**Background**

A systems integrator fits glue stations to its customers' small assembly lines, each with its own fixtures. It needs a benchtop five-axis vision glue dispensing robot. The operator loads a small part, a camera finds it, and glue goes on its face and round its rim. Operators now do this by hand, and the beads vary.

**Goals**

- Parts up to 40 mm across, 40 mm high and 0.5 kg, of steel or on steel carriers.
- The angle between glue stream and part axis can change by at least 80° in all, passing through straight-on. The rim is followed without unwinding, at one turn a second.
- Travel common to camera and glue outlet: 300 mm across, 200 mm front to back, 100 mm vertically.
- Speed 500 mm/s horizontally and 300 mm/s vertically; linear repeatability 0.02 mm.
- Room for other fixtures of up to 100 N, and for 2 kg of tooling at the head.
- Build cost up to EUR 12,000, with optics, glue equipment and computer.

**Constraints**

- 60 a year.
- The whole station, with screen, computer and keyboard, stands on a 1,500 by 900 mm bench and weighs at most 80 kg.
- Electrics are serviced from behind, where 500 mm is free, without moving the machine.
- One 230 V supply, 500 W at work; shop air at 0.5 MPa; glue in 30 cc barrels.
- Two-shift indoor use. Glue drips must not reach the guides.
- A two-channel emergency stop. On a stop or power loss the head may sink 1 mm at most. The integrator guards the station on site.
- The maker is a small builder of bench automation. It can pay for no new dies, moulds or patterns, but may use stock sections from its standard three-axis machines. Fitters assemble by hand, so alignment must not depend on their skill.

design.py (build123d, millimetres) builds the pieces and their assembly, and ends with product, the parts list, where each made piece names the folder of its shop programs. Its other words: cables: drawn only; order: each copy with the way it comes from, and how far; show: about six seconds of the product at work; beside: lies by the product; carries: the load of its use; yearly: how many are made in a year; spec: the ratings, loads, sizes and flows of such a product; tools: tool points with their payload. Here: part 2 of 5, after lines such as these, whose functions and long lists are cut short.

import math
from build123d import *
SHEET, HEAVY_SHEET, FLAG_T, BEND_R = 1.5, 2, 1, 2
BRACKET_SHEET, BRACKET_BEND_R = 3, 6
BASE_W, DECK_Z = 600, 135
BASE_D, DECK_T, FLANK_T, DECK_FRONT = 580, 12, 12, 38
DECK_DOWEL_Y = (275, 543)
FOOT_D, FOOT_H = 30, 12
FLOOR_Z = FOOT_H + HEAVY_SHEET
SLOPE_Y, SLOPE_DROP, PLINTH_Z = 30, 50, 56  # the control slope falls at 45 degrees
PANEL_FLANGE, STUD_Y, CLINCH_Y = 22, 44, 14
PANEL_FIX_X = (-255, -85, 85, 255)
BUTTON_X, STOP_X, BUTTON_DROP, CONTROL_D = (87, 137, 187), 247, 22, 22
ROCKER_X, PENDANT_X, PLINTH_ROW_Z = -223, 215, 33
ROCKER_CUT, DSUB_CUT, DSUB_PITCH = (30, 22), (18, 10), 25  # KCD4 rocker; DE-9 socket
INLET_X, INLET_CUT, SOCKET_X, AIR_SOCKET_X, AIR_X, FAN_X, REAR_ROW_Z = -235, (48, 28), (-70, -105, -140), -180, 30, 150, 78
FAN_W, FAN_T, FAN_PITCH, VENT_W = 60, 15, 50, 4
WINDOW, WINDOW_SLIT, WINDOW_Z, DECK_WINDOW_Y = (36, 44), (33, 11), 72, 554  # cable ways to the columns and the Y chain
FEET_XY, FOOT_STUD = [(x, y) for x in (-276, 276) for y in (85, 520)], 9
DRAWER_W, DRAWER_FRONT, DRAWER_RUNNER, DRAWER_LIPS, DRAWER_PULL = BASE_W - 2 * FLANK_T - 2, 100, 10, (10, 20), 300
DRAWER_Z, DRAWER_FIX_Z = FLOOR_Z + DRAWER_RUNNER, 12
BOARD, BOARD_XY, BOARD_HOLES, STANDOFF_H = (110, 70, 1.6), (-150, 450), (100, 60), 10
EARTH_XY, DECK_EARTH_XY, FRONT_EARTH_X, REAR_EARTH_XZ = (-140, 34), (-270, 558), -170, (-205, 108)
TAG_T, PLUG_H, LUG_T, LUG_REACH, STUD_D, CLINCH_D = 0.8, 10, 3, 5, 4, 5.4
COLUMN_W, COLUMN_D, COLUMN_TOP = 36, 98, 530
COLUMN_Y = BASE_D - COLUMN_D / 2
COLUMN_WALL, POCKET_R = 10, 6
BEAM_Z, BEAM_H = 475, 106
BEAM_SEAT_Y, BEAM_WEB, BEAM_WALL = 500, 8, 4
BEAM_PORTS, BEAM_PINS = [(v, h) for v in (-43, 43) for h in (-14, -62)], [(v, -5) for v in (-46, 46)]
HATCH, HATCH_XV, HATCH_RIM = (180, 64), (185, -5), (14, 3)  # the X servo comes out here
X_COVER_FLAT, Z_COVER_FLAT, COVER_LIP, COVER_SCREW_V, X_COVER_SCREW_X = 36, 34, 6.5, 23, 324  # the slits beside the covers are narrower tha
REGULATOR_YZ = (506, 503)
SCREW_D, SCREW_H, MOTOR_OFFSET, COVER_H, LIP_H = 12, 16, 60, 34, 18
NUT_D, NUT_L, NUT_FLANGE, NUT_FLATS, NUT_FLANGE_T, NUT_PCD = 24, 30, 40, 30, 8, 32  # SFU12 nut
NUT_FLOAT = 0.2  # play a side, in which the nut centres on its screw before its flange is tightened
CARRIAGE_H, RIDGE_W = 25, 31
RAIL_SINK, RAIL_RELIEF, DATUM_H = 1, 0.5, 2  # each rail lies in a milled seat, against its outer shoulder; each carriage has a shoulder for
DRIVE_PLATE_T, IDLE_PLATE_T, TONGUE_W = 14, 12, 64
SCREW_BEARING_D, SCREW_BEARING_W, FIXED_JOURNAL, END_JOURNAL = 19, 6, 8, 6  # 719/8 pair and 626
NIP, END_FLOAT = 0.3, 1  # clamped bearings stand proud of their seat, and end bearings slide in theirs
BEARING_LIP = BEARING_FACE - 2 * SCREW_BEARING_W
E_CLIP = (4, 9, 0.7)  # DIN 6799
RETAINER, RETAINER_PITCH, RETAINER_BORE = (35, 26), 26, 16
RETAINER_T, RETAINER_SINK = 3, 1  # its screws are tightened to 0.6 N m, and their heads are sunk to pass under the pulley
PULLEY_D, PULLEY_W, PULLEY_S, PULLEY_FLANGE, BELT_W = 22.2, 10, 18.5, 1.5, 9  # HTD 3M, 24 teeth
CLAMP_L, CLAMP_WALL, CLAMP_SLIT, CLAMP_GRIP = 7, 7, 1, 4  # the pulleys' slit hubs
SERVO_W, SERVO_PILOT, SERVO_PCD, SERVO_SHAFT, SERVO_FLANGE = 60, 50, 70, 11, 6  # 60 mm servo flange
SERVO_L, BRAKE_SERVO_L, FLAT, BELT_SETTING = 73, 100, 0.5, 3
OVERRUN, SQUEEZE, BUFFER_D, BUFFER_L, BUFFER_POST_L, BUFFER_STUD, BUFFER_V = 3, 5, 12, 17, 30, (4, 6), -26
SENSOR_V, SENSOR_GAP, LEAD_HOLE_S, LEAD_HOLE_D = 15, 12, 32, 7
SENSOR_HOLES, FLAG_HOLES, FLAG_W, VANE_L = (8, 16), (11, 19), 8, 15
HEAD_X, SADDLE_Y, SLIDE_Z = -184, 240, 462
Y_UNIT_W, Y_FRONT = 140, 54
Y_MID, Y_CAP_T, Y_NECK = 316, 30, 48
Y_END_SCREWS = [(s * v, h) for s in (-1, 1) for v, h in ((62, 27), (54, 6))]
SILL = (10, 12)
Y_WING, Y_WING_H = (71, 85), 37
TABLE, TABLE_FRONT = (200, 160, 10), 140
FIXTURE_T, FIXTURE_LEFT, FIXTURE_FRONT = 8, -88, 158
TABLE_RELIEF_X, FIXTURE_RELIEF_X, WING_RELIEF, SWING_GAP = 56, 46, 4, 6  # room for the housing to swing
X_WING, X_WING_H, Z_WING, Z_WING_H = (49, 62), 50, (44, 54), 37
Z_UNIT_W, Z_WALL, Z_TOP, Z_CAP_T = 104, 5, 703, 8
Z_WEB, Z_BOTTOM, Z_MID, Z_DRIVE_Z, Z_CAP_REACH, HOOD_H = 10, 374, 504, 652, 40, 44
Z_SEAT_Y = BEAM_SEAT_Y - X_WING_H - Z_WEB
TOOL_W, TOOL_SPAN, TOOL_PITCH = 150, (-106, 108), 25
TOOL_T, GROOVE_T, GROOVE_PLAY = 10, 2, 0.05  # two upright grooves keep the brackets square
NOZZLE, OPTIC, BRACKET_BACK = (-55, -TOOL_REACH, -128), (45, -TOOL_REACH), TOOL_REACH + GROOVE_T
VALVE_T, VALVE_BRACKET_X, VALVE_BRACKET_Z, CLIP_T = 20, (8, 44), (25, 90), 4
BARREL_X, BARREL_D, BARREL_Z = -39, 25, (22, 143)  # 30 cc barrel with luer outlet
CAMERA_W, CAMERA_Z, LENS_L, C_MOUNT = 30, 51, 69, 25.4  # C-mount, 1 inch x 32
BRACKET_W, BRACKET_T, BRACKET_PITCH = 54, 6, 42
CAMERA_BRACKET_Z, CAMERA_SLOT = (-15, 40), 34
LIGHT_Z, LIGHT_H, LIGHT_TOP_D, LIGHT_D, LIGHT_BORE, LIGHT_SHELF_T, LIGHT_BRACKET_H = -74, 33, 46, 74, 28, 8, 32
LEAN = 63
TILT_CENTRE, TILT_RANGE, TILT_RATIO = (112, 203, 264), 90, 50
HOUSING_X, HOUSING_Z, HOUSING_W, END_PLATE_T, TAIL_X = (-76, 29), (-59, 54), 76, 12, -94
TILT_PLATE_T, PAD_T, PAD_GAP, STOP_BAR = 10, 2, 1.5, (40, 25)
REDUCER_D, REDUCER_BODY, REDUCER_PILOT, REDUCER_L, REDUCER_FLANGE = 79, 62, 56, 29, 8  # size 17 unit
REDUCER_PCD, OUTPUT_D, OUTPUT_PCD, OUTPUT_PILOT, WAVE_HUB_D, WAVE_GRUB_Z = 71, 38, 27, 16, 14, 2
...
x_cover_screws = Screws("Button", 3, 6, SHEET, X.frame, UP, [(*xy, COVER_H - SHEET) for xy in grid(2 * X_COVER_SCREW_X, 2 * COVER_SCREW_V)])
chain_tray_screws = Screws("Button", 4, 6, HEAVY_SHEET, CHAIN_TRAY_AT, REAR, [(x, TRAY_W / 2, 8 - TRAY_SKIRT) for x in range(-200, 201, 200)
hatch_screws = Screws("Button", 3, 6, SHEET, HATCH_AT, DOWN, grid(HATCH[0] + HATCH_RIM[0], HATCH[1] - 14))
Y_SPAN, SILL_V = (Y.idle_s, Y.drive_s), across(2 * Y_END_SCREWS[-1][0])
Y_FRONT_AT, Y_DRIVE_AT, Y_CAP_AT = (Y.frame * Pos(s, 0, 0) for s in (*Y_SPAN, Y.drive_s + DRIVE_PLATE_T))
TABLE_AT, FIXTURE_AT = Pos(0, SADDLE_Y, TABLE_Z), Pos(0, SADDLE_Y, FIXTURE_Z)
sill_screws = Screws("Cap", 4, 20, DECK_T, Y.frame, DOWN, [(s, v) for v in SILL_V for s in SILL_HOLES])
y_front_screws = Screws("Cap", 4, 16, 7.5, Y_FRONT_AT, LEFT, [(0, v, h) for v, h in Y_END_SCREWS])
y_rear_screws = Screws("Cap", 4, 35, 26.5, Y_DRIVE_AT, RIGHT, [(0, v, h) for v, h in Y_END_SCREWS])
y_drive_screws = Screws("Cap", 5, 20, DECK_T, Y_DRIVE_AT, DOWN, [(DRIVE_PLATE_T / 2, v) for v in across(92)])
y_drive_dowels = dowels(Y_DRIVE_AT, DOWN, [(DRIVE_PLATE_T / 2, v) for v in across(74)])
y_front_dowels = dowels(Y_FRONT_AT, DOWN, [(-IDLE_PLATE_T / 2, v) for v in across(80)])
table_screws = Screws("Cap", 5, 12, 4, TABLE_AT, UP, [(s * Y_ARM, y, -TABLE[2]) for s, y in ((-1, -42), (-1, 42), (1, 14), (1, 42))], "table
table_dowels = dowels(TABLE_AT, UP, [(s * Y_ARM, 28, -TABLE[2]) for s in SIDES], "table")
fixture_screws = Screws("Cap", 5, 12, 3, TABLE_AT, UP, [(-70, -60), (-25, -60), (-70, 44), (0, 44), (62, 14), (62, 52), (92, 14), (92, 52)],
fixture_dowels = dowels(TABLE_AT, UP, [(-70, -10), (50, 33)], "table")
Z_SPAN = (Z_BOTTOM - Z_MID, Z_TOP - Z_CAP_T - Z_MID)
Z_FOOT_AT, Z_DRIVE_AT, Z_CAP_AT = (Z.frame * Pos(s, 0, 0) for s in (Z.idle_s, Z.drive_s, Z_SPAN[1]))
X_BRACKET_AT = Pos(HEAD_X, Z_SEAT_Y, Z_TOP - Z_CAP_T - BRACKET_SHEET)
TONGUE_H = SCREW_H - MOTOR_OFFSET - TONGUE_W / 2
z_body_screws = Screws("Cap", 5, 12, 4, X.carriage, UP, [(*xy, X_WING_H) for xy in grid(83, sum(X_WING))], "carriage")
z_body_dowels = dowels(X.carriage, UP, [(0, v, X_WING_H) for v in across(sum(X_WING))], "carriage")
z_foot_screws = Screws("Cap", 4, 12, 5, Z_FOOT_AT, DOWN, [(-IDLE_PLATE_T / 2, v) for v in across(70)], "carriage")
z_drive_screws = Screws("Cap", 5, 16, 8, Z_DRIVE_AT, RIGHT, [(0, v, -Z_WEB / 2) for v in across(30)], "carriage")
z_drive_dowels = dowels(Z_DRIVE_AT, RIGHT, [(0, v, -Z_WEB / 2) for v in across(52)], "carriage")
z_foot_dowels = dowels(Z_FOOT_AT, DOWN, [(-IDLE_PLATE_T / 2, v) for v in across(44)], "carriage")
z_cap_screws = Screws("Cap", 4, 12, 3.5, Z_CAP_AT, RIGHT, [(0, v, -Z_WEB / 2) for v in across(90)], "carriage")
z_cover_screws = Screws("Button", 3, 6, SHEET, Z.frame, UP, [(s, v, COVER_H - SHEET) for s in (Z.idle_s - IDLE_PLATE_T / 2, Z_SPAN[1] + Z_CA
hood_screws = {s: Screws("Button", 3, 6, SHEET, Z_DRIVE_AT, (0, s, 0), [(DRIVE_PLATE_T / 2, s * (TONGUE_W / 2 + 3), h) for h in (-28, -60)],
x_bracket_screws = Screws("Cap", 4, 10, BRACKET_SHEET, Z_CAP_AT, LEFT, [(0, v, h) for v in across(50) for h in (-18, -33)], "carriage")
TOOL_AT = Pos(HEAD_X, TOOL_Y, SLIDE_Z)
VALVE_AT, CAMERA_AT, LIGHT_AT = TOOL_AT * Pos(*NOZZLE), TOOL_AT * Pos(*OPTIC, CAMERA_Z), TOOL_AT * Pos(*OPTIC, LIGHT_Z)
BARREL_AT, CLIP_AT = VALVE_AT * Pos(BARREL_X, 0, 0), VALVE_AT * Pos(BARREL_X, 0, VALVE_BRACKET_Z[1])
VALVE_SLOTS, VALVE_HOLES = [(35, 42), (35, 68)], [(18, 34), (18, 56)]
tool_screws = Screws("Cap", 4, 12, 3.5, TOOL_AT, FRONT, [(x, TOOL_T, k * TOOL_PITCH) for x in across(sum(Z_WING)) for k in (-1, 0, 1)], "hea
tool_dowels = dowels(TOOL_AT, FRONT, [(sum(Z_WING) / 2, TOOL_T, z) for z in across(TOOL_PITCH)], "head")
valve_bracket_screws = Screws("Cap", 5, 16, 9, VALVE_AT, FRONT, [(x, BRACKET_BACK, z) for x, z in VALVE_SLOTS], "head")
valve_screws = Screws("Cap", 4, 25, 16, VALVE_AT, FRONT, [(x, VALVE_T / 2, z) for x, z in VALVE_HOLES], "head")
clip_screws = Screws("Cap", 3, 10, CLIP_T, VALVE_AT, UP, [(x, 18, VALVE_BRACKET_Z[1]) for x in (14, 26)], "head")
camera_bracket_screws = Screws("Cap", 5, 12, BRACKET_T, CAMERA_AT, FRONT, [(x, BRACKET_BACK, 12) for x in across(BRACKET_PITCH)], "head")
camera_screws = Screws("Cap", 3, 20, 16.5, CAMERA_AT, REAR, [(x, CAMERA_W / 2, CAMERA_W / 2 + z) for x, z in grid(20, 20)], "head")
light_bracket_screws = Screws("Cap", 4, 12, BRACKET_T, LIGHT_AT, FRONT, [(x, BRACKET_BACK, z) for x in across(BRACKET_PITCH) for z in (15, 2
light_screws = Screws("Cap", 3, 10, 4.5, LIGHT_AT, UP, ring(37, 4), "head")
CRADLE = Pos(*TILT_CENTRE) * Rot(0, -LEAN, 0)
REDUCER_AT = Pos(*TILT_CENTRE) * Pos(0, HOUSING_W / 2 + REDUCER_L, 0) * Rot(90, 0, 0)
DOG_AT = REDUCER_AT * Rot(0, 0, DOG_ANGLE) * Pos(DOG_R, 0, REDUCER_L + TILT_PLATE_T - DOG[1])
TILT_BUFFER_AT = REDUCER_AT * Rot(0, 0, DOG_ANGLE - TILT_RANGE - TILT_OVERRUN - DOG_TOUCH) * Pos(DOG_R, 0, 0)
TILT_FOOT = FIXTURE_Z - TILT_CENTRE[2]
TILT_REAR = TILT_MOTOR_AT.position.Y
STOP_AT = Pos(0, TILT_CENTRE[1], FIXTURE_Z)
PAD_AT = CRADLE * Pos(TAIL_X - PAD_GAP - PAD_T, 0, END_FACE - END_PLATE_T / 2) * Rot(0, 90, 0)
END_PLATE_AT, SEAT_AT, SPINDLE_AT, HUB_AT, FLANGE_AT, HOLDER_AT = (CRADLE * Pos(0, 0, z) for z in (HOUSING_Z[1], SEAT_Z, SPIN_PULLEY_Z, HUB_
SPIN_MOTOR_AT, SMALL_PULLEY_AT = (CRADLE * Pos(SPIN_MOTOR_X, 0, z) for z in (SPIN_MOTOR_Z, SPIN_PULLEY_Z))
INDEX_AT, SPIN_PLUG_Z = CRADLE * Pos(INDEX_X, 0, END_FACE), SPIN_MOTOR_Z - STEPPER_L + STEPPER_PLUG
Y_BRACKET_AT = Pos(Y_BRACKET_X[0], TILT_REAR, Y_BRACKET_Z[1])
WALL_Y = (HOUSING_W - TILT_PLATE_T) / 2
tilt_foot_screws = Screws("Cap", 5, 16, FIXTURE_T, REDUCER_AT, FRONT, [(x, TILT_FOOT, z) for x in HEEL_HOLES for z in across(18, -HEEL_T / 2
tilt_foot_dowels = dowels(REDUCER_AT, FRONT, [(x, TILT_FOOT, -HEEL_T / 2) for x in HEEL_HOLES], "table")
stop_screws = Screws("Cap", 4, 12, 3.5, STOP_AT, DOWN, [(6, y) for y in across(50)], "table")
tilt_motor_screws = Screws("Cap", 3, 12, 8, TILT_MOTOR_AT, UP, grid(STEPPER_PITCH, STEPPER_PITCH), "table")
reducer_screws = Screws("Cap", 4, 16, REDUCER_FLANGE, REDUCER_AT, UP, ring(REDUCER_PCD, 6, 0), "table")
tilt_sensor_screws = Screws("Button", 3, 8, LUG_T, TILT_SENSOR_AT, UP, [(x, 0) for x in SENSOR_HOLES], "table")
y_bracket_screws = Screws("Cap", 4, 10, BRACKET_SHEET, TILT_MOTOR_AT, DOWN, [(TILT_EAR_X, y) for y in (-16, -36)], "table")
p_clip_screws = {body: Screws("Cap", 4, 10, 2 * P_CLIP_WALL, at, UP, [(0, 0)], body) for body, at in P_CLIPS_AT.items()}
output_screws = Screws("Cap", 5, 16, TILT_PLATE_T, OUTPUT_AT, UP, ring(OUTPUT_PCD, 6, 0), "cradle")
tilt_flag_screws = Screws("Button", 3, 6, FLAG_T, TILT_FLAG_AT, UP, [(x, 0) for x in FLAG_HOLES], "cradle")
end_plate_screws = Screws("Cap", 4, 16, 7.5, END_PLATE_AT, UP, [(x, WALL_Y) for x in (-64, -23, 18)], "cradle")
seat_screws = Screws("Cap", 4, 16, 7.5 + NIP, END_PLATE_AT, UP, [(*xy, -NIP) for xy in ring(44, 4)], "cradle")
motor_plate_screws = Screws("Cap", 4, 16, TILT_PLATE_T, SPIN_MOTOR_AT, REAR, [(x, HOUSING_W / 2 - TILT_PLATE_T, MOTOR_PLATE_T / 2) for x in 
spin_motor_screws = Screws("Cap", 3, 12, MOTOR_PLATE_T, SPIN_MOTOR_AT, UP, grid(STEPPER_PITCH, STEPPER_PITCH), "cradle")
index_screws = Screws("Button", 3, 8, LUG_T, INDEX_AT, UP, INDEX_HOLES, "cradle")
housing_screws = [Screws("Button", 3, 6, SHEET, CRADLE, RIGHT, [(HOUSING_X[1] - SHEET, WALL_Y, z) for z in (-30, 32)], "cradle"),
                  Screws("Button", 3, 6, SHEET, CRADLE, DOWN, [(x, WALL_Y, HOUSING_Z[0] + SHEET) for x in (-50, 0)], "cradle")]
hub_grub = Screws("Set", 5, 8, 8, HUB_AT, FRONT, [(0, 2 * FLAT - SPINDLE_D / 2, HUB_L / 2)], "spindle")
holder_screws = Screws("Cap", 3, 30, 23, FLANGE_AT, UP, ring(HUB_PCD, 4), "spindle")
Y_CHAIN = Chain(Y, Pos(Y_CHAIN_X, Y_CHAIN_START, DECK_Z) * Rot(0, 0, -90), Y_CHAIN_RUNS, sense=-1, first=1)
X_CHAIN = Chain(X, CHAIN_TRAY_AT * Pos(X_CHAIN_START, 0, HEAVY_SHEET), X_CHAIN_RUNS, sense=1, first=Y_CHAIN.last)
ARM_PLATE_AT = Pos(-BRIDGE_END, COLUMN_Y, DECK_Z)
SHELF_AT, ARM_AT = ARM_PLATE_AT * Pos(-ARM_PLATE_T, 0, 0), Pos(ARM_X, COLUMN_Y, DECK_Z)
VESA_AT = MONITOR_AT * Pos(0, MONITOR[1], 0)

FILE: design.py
arm_plate_screws = Screws("Cap", 5, 12, 4, COLUMN_COVER_AT[-1], LEFT, [(0, y, z - BEAM_Z) for y in COLUMN_RIM for z in (40, 220)])
shelf_screws = Screws("Cap", 5, 12, 2.5, SHELF_AT, RIGHT, [(0, y, z) for y in across(28) for z in (-7, -21)])
arm_screw = Screws("Cap", 8, 16, 3.5, ARM_AT, DOWN, [(0, 0)])
vesa_screws = Screws("Cap", 4, 8, 3, VESA_AT, REAR, [(x, 0, z) for x, z in grid(VESA, VESA)])


# ---------------------------------------------------------------- base

def rail_seat(unit, place, thickness):
    """A unit's two rail seats, milled in one holding and masked from the paint, and the holes for its home sensor."""
    half = unit.guide["rail"][0] / 2
    with BuildPart() as seats:
        for s in SIDES:
            edges = sorted((s * (unit.guide["v"] - half - RAIL_RELIEF), s * (unit.guide["v"] + half)))
            prism(rounded(unit.seat_span, edges, POCKET_R), (-RAIL_SINK, 0))
    with Locations(place.inverse() * unit.frame):
        add(seats.part, mode=CUT)
    tapped(unit.rail_screws, place, thickness - RAIL_SINK)
    tapped(unit.sensor_screws, place, thickness)
    holes([(LEAD_HOLE_D, 0), (LEAD_HOLE_D, -thickness)], [place.inverse() * unit.lead_hole])


def make_deck():
    notch, notch_y = Y_NECK / 2 + POCKET_R + 1, Y_MID + Y.drive_s - 3
    with BuildPart() as deck:
        prism(mirrored([(BASE_W / 2, DECK_FRONT), (BASE_W / 2, BASE_D), (notch, BASE_D), (notch, notch_y, POCKET_R)]), (-DECK_T, 0))
        block(across(BASE_W), (DECK_FRONT, SLOPE_Y + PANEL_FLANGE + 0.5), (-SHEET, 0), CUT)  # the front panel lies flush in this rebate
        bore(5.5, (-DECK_T, 0), [(x, STUD_Y) for x in PANEL_FIX_X])
        prism(rounded(across(WINDOW[0], Y_CHAIN_X), across(WINDOW[1], DECK_WINDOW_Y), POCKET_R), (-DECK_T, 0), mode=CUT)
        rail_seat(Y, DECK_AT, DECK_T)
        drilled(deck_screws, DECK_AT, sunk=DECK_T)
        drilled(sill_screws, DECK_AT)
        drilled(y_drive_screws, DECK_AT)
        for pins in (y_drive_dowels, y_front_dowels):
            reamed(pins, DECK_AT, (DECK_T, 0))
        slots(*DOWEL_SLOT, (-DECK_T, 0), [(x, DECK_DOWEL_Y[0]) for x in FLANK_X], turn=90)  # each flank is located by a slot and a round hole
        bore(DOWEL_FREE, (-DECK_T, 0), [(x, DECK_DOWEL_Y[1]) for x in FLANK_X])
        tapped(rear_top_screws, DECK_AT)
        tapped(Y_CHAIN.fixed_screws, DECK_AT, DECK_T)
        tapped(earth_screw, DECK_AT)
    return deck.part


def make_flank():
    at, top = FLANKS_AT[1], DECK_Z - DECK_T - FLOOR_Z
    peak, crest, nose, waist, toe = beside([(DECK_FRONT - POCKET_R, FRONT_LINE[0][1]), *FRONT_LINE], SHEET + 0.5)
    with BuildPart() as flank:
        prism([(BASE_D, 0), (BASE_D, top), (peak[0], top, POCKET_R), peak, crest, (*nose, 3), (*waist, POCKET_R), toe], across(FLANK_T), "x")
        prism(rounded(across(WINDOW[0], COLUMN_Y), across(WINDOW[1], WINDOW_Z - FLOOR_Z), POCKET_R), across(FLANK_T), "x", CUT)
        tapped(column_bolts[1], at, FLANK_T)
        reamed(column_dowels[1], at, (0, -FLANK_T))
        reamed(deck_dowels[1], at)
        for screws in (deck_screws, tray_screws, rear_screws):
            tapped(screws, at)
    return flank.part


def make_front_panel():
    height, row = FRONT_LINE[0][1], PLINTH_ROW_Z - FLOOR_Z
    with BuildPart() as panel:
        folded([(SLOPE_Y + PANEL_FLANGE, height), *FRONT_LINE, (PANEL_FLANGE, 0)], SHEET, across(BASE_W), "x")
        for s in SIDES:  # the lower flange goes between the flanks
            block((s * (BASE_W / 2 - FLANK_T - 1), s * BASE_W / 2), (0, PANEL_FLANGE), (0, BEND_R + 2 * SHEET), CUT)
        holes([(CONTROL_D + 0.3, 1), (CONTROL_D + 0.3, -SHEET - 1)], [FRONT_AT.inverse() * at for at in CONTROLS_AT])
        for x, (width, high) in ((ROCKER_X, ROCKER_CUT), (PENDANT_X, DSUB_CUT)):
            prism(rounded(across(width, x), across(high, row), 0.5), (0, SHEET), "y", CUT)
        drilled(pendant_screws, FRONT_AT)
        bore(STUD_D, (height - SHEET, height), [(x, STUD_Y) for x in PANEL_FIX_X])  # clinch studs
        bore(CLINCH_D, (0, SHEET), [(x, CLINCH_Y) for x in PANEL_FIX_X])  # clinch nuts
        bore(STUD_D, (0, SHEET), [(FRONT_EARTH_X, CLINCH_Y)])  # earth stud
    return panel.part


def make_rear_panel():
    with BuildPart() as panel:
        prism(rounded(across(BASE_W), (FOOT_H - REAR_ROW_Z, DECK_Z - REAR_ROW_Z), 2), (0, SHEET), "y")
        prism(rounded(across(INLET_CUT[0], INLET_X), across(INLET_CUT[1]), 0.5), (0, SHEET), "y", CUT)
        bore(CONTROL_D + 0.3, (0, SHEET), [(x, 0) for x in (AIR_X, AIR_SOCKET_X, *SOCKET_X)], "y")
        slots(VENT_W, 36, (0, SHEET), [(FAN_X + x, 0) for x in range(-21, 22, 7)], "y", 90)
        bore(STUD_D, (0, SHEET), [(REAR_EARTH_XZ[0], REAR_EARTH_XZ[1] - REAR_ROW_Z)], "y")  # earth stud
        for screws in (rear_screws, rear_top_screws, drawer_screws, fan_screws):
            drilled(screws, REAR_AT)
    return panel.part


def make_floor_tray():
    through = (0, HEAVY_SHEET)
    with BuildPart() as tray:
        prism(rounded(across(BASE_W), (0, BASE_D), 2), through)
        bore(9, through, FEET_XY)
        bore(STUD_D, through, [EARTH_XY])
        slots(VENT_W, 40, through, [(x, 70) for x in range(-100, 101, 10)], turn=90)  # air inlet
        for screws in (tray_screws, plinth_screws):
            drilled(screws, TRAY_AT)
    return tray.part


def make_electrics_drawer():  # its runners slide on the floor tray, between the flanks
    through, corner, half = (-HEAVY_SHEET, 0), BEND_R + 2 * HEAVY_SHEET, DRAWER_W / 2
    with BuildPart() as drawer:
        folded([(half, -DRAWER_RUNNER), (half, 0), (-half, 0), (-half, -DRAWER_RUNNER)], HEAVY_SHEET, (DRAWER_FRONT + 3 * corner, BASE_D - 3 * corner), "y")
        folded([(DRAWER_FRONT, DRAWER_LIPS[0]), (DRAWER_FRONT, -HEAVY_SHEET), (BASE_D, -HEAVY_SHEET), (BASE_D, DRAWER_LIPS[1])], HEAVY_SHEET, across(DRAWER_W - 2 * corner), "x")
        bore(CLINCH_D, through, LUGS_XY)
        bore(CLINCH_D, (BASE_D - HEAVY_SHEET, BASE_D), [(x, DRAWER_FIX_Z) for x in PANEL_FIX_X], "y")
        bore(4.2, through, [point(BOARD_AT, *xy)[:2] for xy in grid(*BOARD_HOLES)])
        for screws in (drive_supply_screws, logic_supply_screws):
            drilled(screws, DRAWER_AT)
    return drawer.part


def make_interface_board():
    with BuildPart() as board:
        block(across(BOARD[0]), across(BOARD[1]), (0, BOARD[2]))
        bore(3.2, (0, BOARD[2]), grid(*BOARD_HOLES))
    return board.part


# ---------------------------------------------------------------- pieces that the three linear units share

def drive_seats(unit, place):
    """The fixed bearings' seat, a buffer's thread, and the slots in which the servo's pilot and screws slide to set the belt's tension."""
    drive, through = place.inverse() * unit.drive, (0, DRIVE_PLATE_T)
    seat(SCREW_BEARING_D, DRIVE_PLATE_T - BEARING_LIP, drive * Pos(0, 0, DRIVE_PLATE_T))
    holes([(RETAINER_BORE, BEARING_LIP), (RETAINER_BORE, 0)], [drive])
    with BuildPart() as ways:
        slots(SERVO_PILOT + 0.1, BELT_SETTING, through, [(0, 0)], mode=ADD)
        slots(METRIC[unit.motor_screws.d][1], BELT_SETTING, through, ring(SERVO_PCD, 4), mode=ADD)
    with Locations(place.inverse() * unit.motor):
        add(ways.part, mode=CUT)
    tapped(unit.retainer_screws, place)
    tap_holes(*BUFFER_STUD, [place.inverse() * unit.buffer_seats[1]])


def end_seat(unit, place):
    """The seat in which a screw's end bearing floats, with room behind it for the clip."""
    idle = place.inverse() * unit.idle
    seat(SCREW_BEARING_D, SCREW_BEARING_W + END_FLOAT, idle)
    holes([(RETAINER_BORE, 0), (RETAINER_BORE, -SCREW_BEARING_W - END_FLOAT - 3)], [idle])
    tap_holes(*BUFFER_STUD, [place.inverse() * unit.buffer_seats[0]])


def carriage_body(unit, wing, wing_h, shelf):
    """A plate on four blocks, with the nut's housing under it and a wing round each edge of the cover."""
    length, ridge = across(unit.carriage_l), across(NUT_FLATS, SCREW_H)
    block_w, seat_h = unit.guide["block"][1], unit.block_top
    edge = unit.guide["v"] + block_w / 2 + 0.5 * (unit is not X)
    step = [(wing[0], shelf[1]), (edge + 6, shelf[1]), (edge + 6, CARRIAGE_H)] if shelf[1] < CARRIAGE_H else [(wing[0], CARRIAGE_H)]
    half = [(edge, seat_h), (edge, shelf[0]), (wing[1], shelf[0]), (wing[1], wing_h), (wing[0], wing_h), *step, (RIDGE_W / 2, CARRIAGE_H), (RIDGE_W / 2, ridge[1])]
    prism(mirrored(half), length, "x")
    housing, between = length[1] - NUT_L - 2, (block_w / 2 - unit.guide["v"], RIDGE_W / 2)
    block((housing, length[1]), between, (ridge[0], seat_h))
    block(length, between, (seat_h - DATUM_H, seat_h))  # one rail's blocks bear on this shoulder
    prism(rounded((length[0] - POCKET_R, housing), across(SCREW_D + 4), POCKET_R), (0, SCREW_H + SCREW_D / 2 + 1), mode=CUT)
    seat(NUT_D + 2 * NUT_FLOAT, NUT_L + 2 + POCKET_R, unit.carriage.inverse() * unit.nut)
    drilled(unit.block_screws, unit.carriage, sunk=CARRIAGE_H - seat_h)
    tapped(unit.nut_screws, unit.carriage)
    tapped(unit.flag_screws, unit.carriage)


def make_bearing_retainer():
    with BuildPart() as retainer:
        prism(rounded(across(RETAINER[1]), across(RETAINER[0]), 8), (0, RETAINER_T))
        bore(RETAINER_BORE, (0, RETAINER_T))
        drilled(Y.retainer_screws, Y.retainer, sunk=RETAINER_SINK)
    return retainer.part


def make_home_flag():
    with BuildPart() as flag:
        folded([(-FLAG_T / 2, VANE_L), (-FLAG_T / 2, 0), (FLAG_HOLES[1] + 5, 0)], FLAG_T, across(FLAG_W), "y", FLAG_T)
        bore(3.4, (0, FLAG_T), [(x, 0) for x in FLAG_HOLES])
    return flag.part


def cover_strip(flat, span):
    folded([(flat + COVER_LIP, COVER_H - COVER_LIP), (flat, COVER_H), (-flat, COVER_H), (-flat - COVER_LIP, COVER_H - COVER_LIP)], SHEET, span, "x")


# ---------------------------------------------------------------- Y unit

Y_END = [(60, 0), (Y_UNIT_W / 2, 20), (Y_UNIT_W / 2, COVER_H, 3)]


def make_y_sill():
    at = Y.frame * Pos(0, SILL_V[1], 0)
    with BuildPart() as sill:
        block(Y_SPAN, across(SILL[0]), (0, SILL[1]))
        tapped(sill_screws, at, SILL[1])
        tapped(y_front_screws, at)
        tapped(y_rear_screws, at)
    return sill.part


def make_y_cover():
    port_v, port_h = Y_END_SCREWS[2]
    edge, under, low = Y_UNIT_W / 2, COVER_H - 2, port_h - 4.5
    with BuildPart() as cover:
        prism(mirrored([(port_v - 4.5, under, 2), (port_v - 4.5, low, 2), (edge, low, 1), (edge, COVER_H, 3)]), Y_SPAN, "x")
        for screws in (y_front_screws, y_rear_screws):
            tapped(screws, Y.frame)
    return cover.part


def make_y_front_plate():
    with BuildPart() as plate:
        prism(mirrored(Y_END), (-IDLE_PLATE_T, 0), "x")
        end_seat(Y, Y_FRONT_AT)
        drilled(y_front_screws, Y_FRONT_AT, sunk=IDLE_PLATE_T)
        reamed(y_front_dowels, Y_FRONT_AT)
    return plate.part


def make_y_drive_plate():
    tongue, neck, under = TONGUE_W / 2, Y_NECK / 2, -DECK_T - 1
    with BuildPart() as plate:
        prism(mirrored([(tongue, TONGUE_H, 3), (tongue, under), (neck, under, POCKET_R), (neck, 0, POCKET_R), *Y_END]), (0, DRIVE_PLATE_T), "x")
        drive_seats(Y, Y_DRIVE_AT)
        drilled(y_rear_screws, Y_DRIVE_AT)
        tapped(y_drive_screws, Y_DRIVE_AT)
        reamed(y_drive_dowels, Y_DRIVE_AT)
    return plate.part


def make_y_belt_cap():
    with BuildPart() as cap:
        prism(mirrored(Y_END), (0, Y_CAP_T), "x")
        prism(rounded(across(RETAINER[0] + 5), (-POCKET_R, COVER_H - 4), POCKET_R), (0, PULLEY_S + PULLEY_W + CLAMP_L + 2 - DRIVE_PLATE_T), "x", CUT)
        drilled(y_rear_screws, Y_CAP_AT, sunk=Y_CAP_T)
    return cap.part


def make_y_saddle():
    with BuildPart() as saddle:
        carriage_body(Y, Y_WING, Y_WING_H, (SILL[1] + 1, 21))
        block((-Y.carriage_l / 2, SWING[1]), (-Y_WING[1], -Y_WING[0]), (Y_WING_H - WING_RELIEF, Y_WING_H), CUT)
        tapped(table_screws, Y.carriage)
        reamed(table_dowels, Y.carriage)
    return saddle.part


SWING = across(HOUSING_W + 2 * SWING_GAP, TILT_CENTRE[1] - SADDLE_Y)
TABLE_SPAN = (TABLE_FRONT - SADDLE_Y, TABLE_FRONT - SADDLE_Y + TABLE[1])


def make_table():
    with BuildPart() as table:
        prism(rounded(across(TABLE[0]), TABLE_SPAN, 2), (-TABLE[2], 0))
        prism(rounded((TABLE_RELIEF_X, TABLE[0]), SWING, POCKET_R), (-TABLE[2], 0), mode=CUT)
        drilled(table_screws, TABLE_AT, sunk=TABLE[2])
        reamed(table_dowels, TABLE_AT, (TABLE[2], 0))
        tapped(fixture_screws, TABLE_AT, TABLE[2])
        reamed(fixture_dowels, TABLE_AT, (0, -TABLE[2]))
    return table.part


# ---------------------------------------------------------------- bridge

def column_outline():
    """A column from the side, with the boss that carries the X cover."""
    front, rear = across(COLUMN_D)
    nose, flat = BEAM_SEAT_Y - COLUMN_Y - COVER_H + SHEET, X_COVER_FLAT - 2
    root = flat + front - nose
    low, high = COLUMN_SPAN
    return [(front, low), (rear, low), (rear, high), (front, high), (front, root, 10), (nose, flat), (nose, -flat), (front, -root, 10)]


def column_body(side):
    """A column with a cable duct in its outer face; the duct's floor is the end plate of the X unit."""
    at, duct = COLUMN_AT[side], (side * DRIVE_PLATE_T, side * COLUMN_W)
    motor_y = X.motor.position.Y - COLUMN_Y
    prism(column_outline(), (0, duct[1]), "x")
    prism(rounded(across(COLUMN_D - 2 * COLUMN_WALL), (COLUMN_SPAN[0] + COLUMN_WALL, COLUMN_SPAN[1] - 5), POCKET_R), duct, "x", CUT)
    prism(rounded(across(WINDOW[0] + 4), across(WINDOW[1] + 4, WINDOW_Z - BEAM_Z), POCKET_R), (0, duct[0]), "x", CUT)
    prism(rounded(across(26, motor_y), (-47, -30), POCKET_R), (0, duct[0]), "x", CUT)  # cable way into the beam
    drilled(column_bolts[side], at)
    reamed(column_dowels[side], at, (DRIVE_PLATE_T, 0))
    drilled(beam_screws[side], at)
    reamed(beam_dowels[side], at, (DRIVE_PLATE_T, 0))
    tapped(column_cover_screws[side], at)
    tapped(x_cover_screws, at)


def make_left_column():
    at, rim = COLUMN_AT[-1], COLUMN_D / 2 - COLUMN_WALL
    with BuildPart() as column:
        column_body(-1)
        block((-COLUMN_W, -DRIVE_PLATE_T), (-rim, rim), (0, COLUMN_SPAN[1]), CUT)  # the head's cables leave at the top
        end_seat(X, at)
        tapped(arm_plate_screws, at)
    return column.part


def make_right_column():
    screw_y = X.drive.position.Y - COLUMN_Y
    with BuildPart() as column:
        column_body(1)
        prism(rounded(across(RETAINER[1] + 2, screw_y), across(RETAINER[0] + 3), POCKET_R)[::3] + [(0, RETAINER[0] / 2 + 1.5), (0, -RETAINER[0] / 2 - 1.5)],
              (DRIVE_PLATE_T, COLUMN_W), "x", CUT)  # room for the screw's pulley
        prism(rounded((0, COLUMN_D / 2 - 4.5), across(SERVO_W + 12), POCKET_R), (DRIVE_PLATE_T, COLUMN_W), "x", CUT)  # room for the servo's screws
        drive_seats(X, COLUMN_AT[1])
        block((PULLEY_S + PULLEY_W, COLUMN_W), (-COLUMN_D, screw_y), across(9, -clamp_spot(END_JOURNAL, 0)[0]), CUT)  # the key reaches the pulley's hub here, beside the belt
    return column.part


def column_cover(side):
    prism(column_outline(), (0, side * SHEET), "x")
    drilled(column_cover_screws[side], COLUMN_COVER_AT[side])


def make_left_column_cover():
    with BuildPart() as cover:
        column_cover(-1)
        drilled(arm_plate_screws, COLUMN_COVER_AT[-1])
        bore(12.3, (-SHEET, 0), [(REGULATOR_YZ[0] - COLUMN_Y, REGULATOR_YZ[1] - BEAM_Z)], "x")
    return cover.part


def make_right_column_cover():
    with BuildPart() as cover:
        column_cover(1)
    return cover.part

def make_beam():  # beam, Z body and Y cover are the profiles of the maker's standard three-axis machines
    length, outer, inner, back = across(BASE_W), BEAM_H / 2, BEAM_H / 2 - BEAM_WALL, BEAM_SEAT_Y - BASE_D
    (port_v, front_port), (_, rear_port) = BEAM_PORTS[2:]
    bead = port_v - 5.5
    with BuildPart() as beam:
        prism(mirrored([(outer, back, 2), (outer, LIP_H, 1), (inner, LIP_H, 1), (inner, 0, 1)]), length, "x")
        hollow = [(inner, back + BEAM_WALL, 2), (inner, rear_port - 5.5, 2), (bead, rear_port - 5.5, 4), (bead, rear_port + 5.5, 4), (inner, rear_port + 5.5, 2),
                  (inner, front_port - 5.5, 2), (bead, front_port - 5.5, 4), (bead, -BEAM_WEB, 2)]
        prism(mirrored(hollow), length, "x", CUT)  # the X servo lies in this hollow
        for s in SIDES:
            tapped(beam_screws[s], X.frame)
            reamed(beam_dowels[s], X.frame)
        rail_seat(X, X.frame, BEAM_WEB)
        prism(rounded(*map(across, HATCH, HATCH_XV), POCKET_R), (back, back + BEAM_WALL), mode=CUT)
        tapped(hatch_screws, X.frame, BEAM_WALL)
        tapped(chain_tray_screws, X.frame, BEAM_WALL)
        tapped(X_CHAIN.fixed_screws, X.frame, HEAVY_SHEET + BEAM_WALL)
    return beam.part


def make_beam_hatch():
    with BuildPart() as hatch:
        prism(rounded(*(across(size + 2 * rim) for size, rim in zip(HATCH, HATCH_RIM)), 4), (-SHEET, 0))
        drilled(hatch_screws, HATCH_AT)
    return hatch.part


def make_x_cover():
    with BuildPart() as cover:
        cover_strip(X_COVER_FLAT, across(BASE_W + 2 * COLUMN_W - 1))
        drilled(x_cover_screws, X.frame)
    return cover.part


def make_x_carriage():
    with BuildPart() as carriage:
        carriage_body(X, X_WING, X_WING_H, (LIP_H + 1, CARRIAGE_H))
        tapped(z_body_screws, X.carriage)
        reamed(z_body_dowels, X.carriage)
    return carriage.part


def make_chain_tray():
    front, rear = across(TRAY_W)
    with BuildPart() as tray:
        folded([(front, TRAY_H), (front, 0), (rear, 0), (rear, -TRAY_SKIRT)], HEAVY_SHEET, across(BASE_W - 2), "x")
        drilled(chain_tray_screws, CHAIN_TRAY_AT)
        holes([(3.4, 0), (3.4, -HEAVY_SHEET)], X_CHAIN.fixed_screws.seen_from(CHAIN_TRAY_AT))
    return tray.part


# ---------------------------------------------------------------- Z unit

Z_NOSE = [(Z_COVER_FLAT + 4.5, COVER_H - SHEET - COVER_LIP), (Z_COVER_FLAT - 2, COVER_H - SHEET)]


def make_z_body():
    outer = Z_UNIT_W / 2
    with BuildPart() as body:
        prism(mirrored([(outer, -Z_WEB, 1), (outer, LIP_H, 1), (outer - Z_WALL, LIP_H, 1), (outer - Z_WALL, 0, 0.5)]), Z_SPAN, "x")
        prism(rounded((Z.drive_s, Z_SPAN[1] + POCKET_R), across(TONGUE_W + 2 * POCKET_R), POCKET_R), (-Z_WEB, 0), mode=CUT)  # seat of the drive plate
        rail_seat(Z, Z.frame, Z_WEB)
        drilled(z_body_screws, Z.frame, sunk=Z_WEB - z_body_screws.grip)
        reamed(z_body_dowels, Z.frame, (Z_WEB, 0))
        drilled(z_foot_screws, Z.frame, sunk=Z_WEB)
        reamed(z_foot_dowels, Z.frame, (Z_WEB, 0))
        tapped(z_drive_screws, Z.frame)
        reamed(z_drive_dowels, Z.frame)
        tapped(z_cap_screws, Z.frame)
    return body.part


def make_z_foot_plate():
    inner = Z_UNIT_W / 2 - Z_WALL - 1
    with BuildPart() as plate:
        prism(mirrored([(inner, 0), (inner, LIP_H - 2.5), Z_NOSE[1]]), (-IDLE_PLATE_T, 0), "x")
        end_seat(Z, Z_FOOT_AT)
        tapped(z_foot_screws, Z_FOOT_AT)
        reamed(z_foot_dowels, Z_FOOT_AT)
        tapped(z_cover_screws, Z_FOOT_AT)
    return plate.part


def make_z_drive_plate():
    neck, wide = TONGUE_W / 2, TONGUE_W / 2 + 3
    with BuildPart() as plate:
        prism(mirrored([(wide, TONGUE_H, 3), (wide, -Z_WEB - 8), (neck, -Z_WEB - 2, 10), (neck, COVER_H - 5, 3)]), (0, DRIVE_PLATE_T), "x")
        drive_seats(Z, Z_DRIVE_AT)
        drilled(z_drive_screws, Z_DRIVE_AT, sunk=DRIVE_PLATE_T)
        reamed(z_drive_dowels, Z_DRIVE_AT, (DRIVE_PLATE_T, 0))
        for s in SIDES:
            tapped(hood_screws[s], Z_DRIVE_AT)
    return plate.part


def make_z_cap():
    outer, tongue = Z_UNIT_W / 2, TONGUE_W / 2
    with BuildPart() as cap:
        prism(mirrored([(tongue, -Z_CAP_REACH, 3), (tongue, -Z_WEB, POCKET_R), (outer, -Z_WEB, 1), (outer, Z_NOSE[0][1] - 2, 3), (Z_NOSE[0][0] + 2, Z_NOSE[0][1] - 2, POCKET_R), Z_NOSE[1]]),
              (0, Z_CAP_T), "x")
        drilled(z_cap_screws, Z_CAP_AT, sunk=Z_CAP_T)
        tapped(x_bracket_screws, Z_CAP_AT, Z_CAP_T)
        tapped(z_cover_screws, Z_CAP_AT)
    return cap.part


def make_z_cover():
    with BuildPart() as cover:
        cover_strip(Z_COVER_FLAT, (Z_SPAN[0], Z_SPAN[1] + Z_CAP_T))
        drilled(z_cover_screws, Z.frame)
    return cover.part


def make_z_hood():  # guards the belt
    side, back, top = TONGUE_W / 2 + 3 + SHEET, TONGUE_H - 0.5 - SHEET, Z_SPAN[1] - Z.drive_s - BRACKET_SHEET - 0.5
    with BuildPart() as hood:
        folded([(-side, -Z_WEB - 1), (-side, back), (side, back), (side, -Z_WEB - 1)], SHEET, (top - HOOD_H, top), "x")
        for s in SIDES:
            drilled(hood_screws[s], Z_DRIVE_AT)
    return hood.part


def make_z_slide():
    with BuildPart() as slide:
        carriage_body(Z, Z_WING, Z_WING_H, (LIP_H + 1, CARRIAGE_H))
        tapped(tool_screws, Z.carriage)
        reamed(tool_dowels, Z.carriage)
    return slide.part


def make_x_chain_bracket():
    with BuildPart() as bracket:
        prism(rounded(X_BRACKET_X, (Z_WEB + 1, X_CHAIN_Y + LINK_W / 2 + 2 - Z_SEAT_Y), 2), (0, BRACKET_SHEET))
        drilled(x_bracket_screws, X_BRACKET_AT)
        tapped(X_CHAIN.moving_screws, X_BRACKET_AT, BRACKET_SHEET)
    return bracket.part


# ---------------------------------------------------------------- head

def make_tool_plate():
    rows = [(x, k * TOOL_PITCH) for x in across(sum(Z_WING)) for k in range(-1, 5)]  # the spare holes set the plate lower
    left, right = VALVE_BRACKET_X
    with BuildPart() as plate:
        prism(rounded(across(TOOL_W), TOOL_SPAN, 2), (0, TOOL_T), "y")
        block(across(BRACKET_W + GROOVE_PLAY, OPTIC[0]), (0, GROOVE_T), TOOL_SPAN, CUT)
        prism(rounded(across(right - left + GROOVE_PLAY, NOZZLE[0] + (left + right) / 2), (NOZZLE[2], NOZZLE[2] + VALVE_BRACKET_Z[1] + 7), 3.5), (0, GROOVE_T), "y", CUT)
        bore(DOWEL_FREE, (0, TOOL_T), [(sum(Z_WING) / 2, (k - 0.5) * TOOL_PITCH) for k in range(5)], "y")
        bore(METRIC[4][1], (0, TOOL_T), rows, "y")
        bore(9, (0, TOOL_T - tool_screws.grip), rows, "y")
        for screws in (valve_bracket_screws, camera_bracket_screws, light_bracket_screws):
            tapped(screws, TOOL_AT, TOOL_T)
    return plate.part


def make_valve_bracket():
    depth = (VALVE_T / 2, BRACKET_BACK)
    with BuildPart() as bracket:
        prism(rounded(VALVE_BRACKET_X, VALVE_BRACKET_Z, 2), depth, "y")
        slots(METRIC[5][1], 8, depth, VALVE_SLOTS, "y", 90)  # the slots preset the nozzle's height before the valve goes on
        slots(METRIC[5][4] + 1.5, 8, (depth[0], depth[1] - valve_bracket_screws.grip), VALVE_SLOTS, "y", 90)
        tapped(valve_screws, VALVE_AT)
        tapped(clip_screws, VALVE_AT)
    return bracket.part


def make_barrel_clip():
    through, reach = (0, CLIP_T), VALVE_BRACKET_X[1] - BARREL_X - 12
    with BuildPart() as clip:
        prism(rounded((-6, reach), (VALVE_T / 2 + 2, VALVE_T / 2 + 14), 2), through)
        boss(BARREL_D + 6, through)
        bore(BARREL_D, through)
        block(across(BARREL_D - 3), (-BARREL_D, 0), through, CUT)
        drilled(clip_screws, CLIP_AT)
    return clip.part


def make_camera_bracket():
    back = BRACKET_BACK
    with BuildPart() as bracket:
        prism(rounded(across(BRACKET_W), CAMERA_BRACKET_Z, 2), (back - BRACKET_T, back), "y")
        block(across(CAMERA_W), (CAMERA_W / 2, back), (0, CAMERA_W))
        slots(METRIC[5][1], CAMERA_SLOT, (back - BRACKET_T, back), [(x, sum(CAMERA_BRACKET_Z) / 2) for x in across(BRACKET_PITCH)], "y", 90)  # the slots set the lens's working distance
        drilled(camera_screws, CAMERA_AT, sunk=back)
    return bracket.part


def make_light_bracket():
    back = BRACKET_BACK
    with BuildPart() as bracket:
        boss(LIGHT_TOP_D, (0, LIGHT_SHELF_T))
        prism(mirrored([(LIGHT_TOP_D / 2, 0), (BRACKET_W / 2, back - BRACKET_T)]), (0, LIGHT_SHELF_T))
        block(across(BRACKET_W), (back - BRACKET_T, back), (0, LIGHT_BRACKET_H))
        bore(LIGHT_BORE, (0, LIGHT_SHELF_T))
        drilled(light_screws, LIGHT_AT, sunk=LIGHT_SHELF_T)
        drilled(light_bracket_screws, LIGHT_AT)
    return bracket.part


# ---------------------------------------------------------------- tilting spindle

def make_fixture_plate():
    front, rear, right = FIXTURE_FRONT - SADDLE_Y, TABLE_SPAN[1], TILT_CENTRE[0] + TILT_FOOT_X[1]
    with BuildPart() as plate:
        prism([(FIXTURE_LEFT, front, 2), (FIXTURE_RELIEF_X, front, 2), (FIXTURE_RELIEF_X, SWING[1], POCKET_R), (right, SWING[1], 2), (right, rear, 2), (FIXTURE_LEFT, rear, 2)], (-FIXTURE_T, 0))
        drilled(fixture_screws, FIXTURE_AT, sunk=FIXTURE_T)
        drilled(stop_screws, FIXTURE_AT, sunk=FIXTURE_T)
        drilled(tilt_foot_screws, FIXTURE_AT)
        for pins in (fixture_dowels, tilt_foot_dowels):
            reamed(pins, FIXTURE_AT, (FIXTURE_T, 0))
    return plate.part


def make_tilt_stop():
    """A length of flat bar that leans with the housing; its lower corner is milled off as the sole."""
    x, _, z = point(STOP_AT.inverse() * PAD_AT, -END_PLATE_T, 0, 0)
    with BuildPart() as stop:
        with Locations(Pos(x, 0, z) * Rot(0, 90 - LEAN, 0)):
            Box(STOP_BAR[0], HOUSING_W, STOP_BAR[1], align=(Align.MIN, Align.CENTER, Align.MAX))
        split(bisect_by=Plane.XY)
        tapped(stop_screws, STOP_AT)
    return stop.part


def make_tilt_bracket():
    r, at, right, slant = TILT_BRACKET_R, REDUCER_AT, TILT_EAR_X + 7, math.radians(50)
    shoulder = lambda x: (r - x * math.cos(slant)) / math.sin(slant)
    with BuildPart() as bracket:
        prism([(-r, shoulder(-r), r), (-r, -30, 20), *((x, TILT_FOOT) for x in TILT_FOOT_X), (right, -45, 10), (right, shoulder(right), 10)], (-TILT_BRACKET_T, 0))
        block(HEEL_X, (TILT_FOOT, HEEL_TOP), (-HEEL_T, -TILT_BRACKET_T))
        tap_holes(*TILT_BUFFER_STUD, [at.inverse() * TILT_BUFFER_AT])
        seat(REDUCER_PILOT, 3, WORLD)
        seat(STEPPER_PILOT, TILT_BRACKET_T, facing((0, 0, -TILT_BRACKET_T), DOWN))
        drilled(tilt_motor_screws, at, sunk=TILT_BRACKET_T)
        for screws in (reducer_screws, tilt_sensor_screws, y_bracket_screws, p_clip_screws["table"], tilt_foot_screws):
            tapped(screws, at)
        reamed(tilt_foot_dowels, at)
    return bracket.part


def make_y_chain_bracket():
    front, low, corner = Y_BRACKET_FRONT - TILT_REAR, Y_BRACKET_Z[0] - Y_BRACKET_Z[1], BRACKET_BEND_R + BRACKET_SHEET
    ear = TILT_CENTRE[0] + TILT_EAR_X - 8 - Y_BRACKET_X[0]
    with BuildPart() as bracket:
        folded([(Y_BRACKET_X[1] - Y_BRACKET_X[0], 0), (0, 0), (0, low)], BRACKET_SHEET, (front, -corner), "y", BRACKET_BEND_R)
        folded([(ear, 0), (0, 0), (0, front)], BRACKET_SHEET, (low, low + 34), "z", BRACKET_BEND_R)  # screwed to the back of the tilt bracket
        drilled(y_bracket_screws, Y_BRACKET_AT)
        tapped(Y_CHAIN.moving_screws, Y_BRACKET_AT, BRACKET_SHEET)
    return bracket.part


def make_tilt_plate():  # the housing's rear wall
    wall = across(TILT_PLATE_T, WALL_Y)
    with BuildPart() as plate:
        block((HOUSING_X[0] + SHEET, HOUSING_X[1] - SHEET), wall, (HOUSING_Z[0] + SHEET, HOUSING_Z[1]))
        seat(OUTPUT_PILOT, TILT_PLATE_T, facing((0, wall[1], 0), REAR))
        prism(rounded(*map(across, PLUG_WINDOW, (SPIN_MOTOR_X, SPIN_PLUG_Z)), POCKET_R), wall, "y", CUT)  # the spin motor's plugs are reached here
        drilled(output_screws, CRADLE)
        holes([(DOG[0] - SLIP, z) for z in (DOG[1], 0)], [CRADLE.inverse() * DOG_AT])
        tapped(p_clip_screws["cradle"], CRADLE, TILT_PLATE_T)
        slots(METRIC[4][1], 3, wall, [(p.position.X, p.position.Z) for p in motor_plate_screws.seen_from(CRADLE)], "y")  # the slots tension the belt
        for screws in (end_plate_screws, tilt_flag_screws, *housing_screws):
            tapped(screws, CRADLE)
    return plate.part


def make_end_plate():
    front, rear = across(HOUSING_W)
    with BuildPart() as plate:
        prism([(TAIL_X, front), (HOUSING_X[1], front, BEND_R + SHEET), (HOUSING_X[1], rear), (TAIL_X, rear)], (0, END_PLATE_T))
        seat(SEAT_PILOT, SPIGOT, facing((0, 0, 0), DOWN))
        bore(SPINDLE_COLLAR + 6, (0, END_PLATE_T))
        bore(7, (0, END_PLATE_T), [INDEX_LEAD])
        drilled(end_plate_screws, END_PLATE_AT, sunk=END_PLATE_T)
        drilled(seat_screws, END_PLATE_AT, sunk=END_PLATE_T)
        tapped(index_screws, END_PLATE_AT, END_PLATE_T)
    return plate.part


def make_spin_motor_plate():
    half = STEPPER_W / 2 + 1
    with BuildPart() as plate:
        block((-half, half), (-half, HOUSING_W / 2 - TILT_PLATE_T), (0, MOTOR_PLATE_T))
        seat(STEPPER_PILOT, MOTOR_PLATE_T, facing((0, 0, 0), DOWN))
        drilled(spin_motor_screws, SPIN_MOTOR_AT)
        tapped(motor_plate_screws, SPIN_MOTOR_AT)
    return plate.part


def make_housing_cover():
    (low, high), (back, end), (front, rear), corner = HOUSING_X, HOUSING_Z, across(HOUSING_W), BEND_R + SHEET
    with BuildPart() as cover:
        folded([(low, rear), (low, front), (high, front), (high, rear)], SHEET, (back + corner, end - 0.3), "z")
        folded([(front, 0), (front, back), (rear, back)], SHEET, (low + corner, high - corner), "x")
        for screws in housing_screws:
            drilled(screws, CRADLE)
    return cover.part


def make_spindle_seat():
    length, lip, pilot = HOUSING_Z[1] - NIP - SEAT_Z, SPINDLE_BEARING_Z - SEAT_Z, SEAT_PILOT - SLIP
    top = length + SPIGOT - 0.2
    with BuildPart() as sleeve:
        turned([(27, 0), (SEAT_D - 1, 0), (SEAT_D, LEAD_IN), (SEAT_D, length), (pilot, length), (pilot, top - LEAD_IN), (pilot - 1, top),
                (SPINDLE_BEARING_D + 1, top), (SPINDLE_BEARING_D, top - LEAD_IN), (SPINDLE_BEARING_D, lip), (27, lip)])
        tapped(seat_screws, SEAT_AT)
    return sleeve.part


SPINDLE_THREAD = (15, SPINDLE_BEARING_Z - SPIN_PULLEY_Z + 2)  # M15 x 1 for the KM2 locknut


def make_spindle():
    collar, top = (HOUSING_Z[1] + SPIGOT - SPIN_PULLEY_Z, HUB_Z - FLAG_T - SPIN_PULLEY_Z), FLANGE_Z + 5 - SPIN_PULLEY_Z
    tail, nose, step = SPINDLE_TAIL_D - SLIP, SPINDLE_D - SLIP, SPINDLE_THREAD[0]
    with BuildPart() as spindle:
        turned([(0, 0), (tail - 1, 0), (tail, LEAD_IN), (tail, step), (SPINDLE_D - 1.6, step), (SPINDLE_D, step + 0.8), (SPINDLE_D, collar[0]), (SPINDLE_COLLAR, collar[0]),
                (SPINDLE_COLLAR, collar[1]), (nose, collar[1]), (nose, top - LEAD_IN), (nose - 1, top), (0, top)])
        block(across(SPINDLE_D), (-SPINDLE_D, FLAT - SPINDLE_TAIL_D / 2), (0, 8), CUT)  # flats for the two set screws
        block(across(SPINDLE_D), (-SPINDLE_D, 2 * FLAT - SPINDLE_D / 2), across(11, HUB_Z + HUB_L / 2 - SPIN_PULLEY_Z), CUT)
    return spindle.part


def make_hub():
    with BuildPart() as hub:
        boss(HUB_D, (0, HUB_L))
        bore(SPINDLE_D, (0, HUB_L))
        chamfer(hub.edges().filter_by(GeomType.CIRCLE), LEAD_IN)
        tapped(holder_screws, HUB_AT, HUB_L)
        bore(hub_grub.d, (-HUB_D, 0), [(0, HUB_L / 2)], "y")
    return hub.part


def make_index_flag():
    with BuildPart() as flag:
        boss(HUB_D, (0, FLAG_T))
        block((INDEX_X - 6, 0), across(6), (0, FLAG_T))
        bore(SPINDLE_D + 1, (0, FLAG_T))
        bore(3.4, (0, FLAG_T), ring(HUB_PCD, 2))
    return flag.part


def make_holder_flange():  # its rim throws drips clear of the bearings
    neck = HOLDER_D - 14
    with BuildPart() as flange:
        turned([(SPINDLE_D, 0), (FLANGE_D, 0, 2), (FLANGE_D, FLANGE_T, 2), (neck, FLANGE_T), (neck, FLANGE_T + SPIGOT), (SPINDLE_D, FLANGE_T + SPIGOT)])
        chamfer(flange.edges().filter_by(GeomType.CIRCLE).filter_by(lambda e: abs(e.radius - SPINDLE_D / 2) < 0.01), LEAD_IN)
        drilled(holder_screws, FLANGE_AT)
    return flange.part


def make_work_holder():
    spigot, floor = SPINDLE_D - SLIP, HOLDER_T - NEST[1]
    with BuildPart() as holder:
        turned([(0, -6), (spigot - 1, -6), (spigot, LEAD_IN - 6), (spigot, 0), (HOLDER_D, 0, 3), (HOLDER_D, HOLDER_T, 5), (NEST[0] + 1, HOLDER_T),
                (NEST[0], HOLDER_T - LEAD_IN), (NEST[0], floor), (0, floor)])
        bore(MAGNET_D + 0.1, (floor - MAGNET_SINK - MAGNET_T, floor), ring(MAGNET_PCD, 4, 0))
        slots(NOTCH_W, NOTCH_W, (floor - NOTCH_DROP, HOLDER_T), ring(2 * (NOTCH_R + NOTCH_W), 2, -45), turn=-45)
        drilled(holder_screws, HOLDER_AT, sunk=HOLDER_T)
    return holder.part


# ---------------------------------------------------------------- monitor bracket

def make_arm_plate():
    (front, rear), (low, high) = across(COLUMN_D + 6), (z - DECK_Z for z in ARM_PLATE_Z)
    with BuildPart() as plate:
        prism([(front, low, 3), (rear, low, 3), (rear, high, 15), (front, high, 15)], (-ARM_PLATE_T, 0), "x")
        drilled(arm_plate_screws, ARM_PLATE_AT, sunk=ARM_PLATE_T)
        drilled(shelf_screws, ARM_PLATE_AT, sunk=ARM_PLATE_T)
    return plate.part


def make_arm_shelf():
    with BuildPart() as shelf:
        prism([(0, 0), (-SHELF_L, 0, 2), (-SHELF_L, -SHELF_T, 4), (-28, -SHELF_T, 10), (-4, -SHELF_ROOT), (0, -SHELF_ROOT)], across(SHELF_W), "y")
        drilled(arm_screw, SHELF_AT, sunk=SHELF_T)
        tapped(shelf_screws, SHELF_AT)
    return shelf.part


# ---------------------------------------------------------------- bought: fasteners

def make_fastener(kind, d, length):
    """ISO 4762 cap screw, ISO 7380 button screw, ISO 4026 set screw or ISO 2338 dowel."""
    _, _, head, key, _ = METRIC[d]
    tip = min(0.12 * d, 0.6)
    shank = [(0, -length), (d - 2 * tip, -length), (d, tip - length), (d, 0)]
    with BuildPart() as fastener:
        if kind == "Cap":
            turned(shank + [(head, 0), (head, 0.9 * d), (0.9 * head, d), (0, d)])
            hexagon(key, (0.45 * d, d), CUT)
        elif kind == "Button":
            turned(shank + [(1.9 * d, 0), (1.9 * d, 0.12 * d), (d, 0.55 * d), (0, 0.55 * d)])
            hexagon(key - 0.5, (0.2 * d, d), CUT)
        elif kind == "Set":
            turned(shank + [(0, 0)])
            hexagon(d / 2, (-d / 2, 0), CUT)
        else:
            boss(d, (0, length))
            chamfer(fastener.edges().filter_by(GeomType.CIRCLE), tip)
    return fastener.part


def make_nut(d, flats, height, nose=0):
    with BuildPart() as nut:
        hexagon(flats, (0.5 * bool(nose), height))
        if nose:
            boss(nose, (0, height))
        bore(d, (0, height))
    return nut.part


def make_nylon_nut():
    with BuildPart() as nut:
        hexagon(7, (0, 3.2))
        turned([(0, 3.2), (6.6, 3.2), (5.6, 5), (0, 5)])
        bore(4, (0, 5))
    return nut.part


def make_e_clip():
    groove, outside, thickness = E_CLIP
    with BuildPart() as clip:
        boss(outside, (0, thickness))
        bore(groove, (0, thickness))
        block((0, outside), across(3.3), (0, thickness), CUT)
    return clip.part
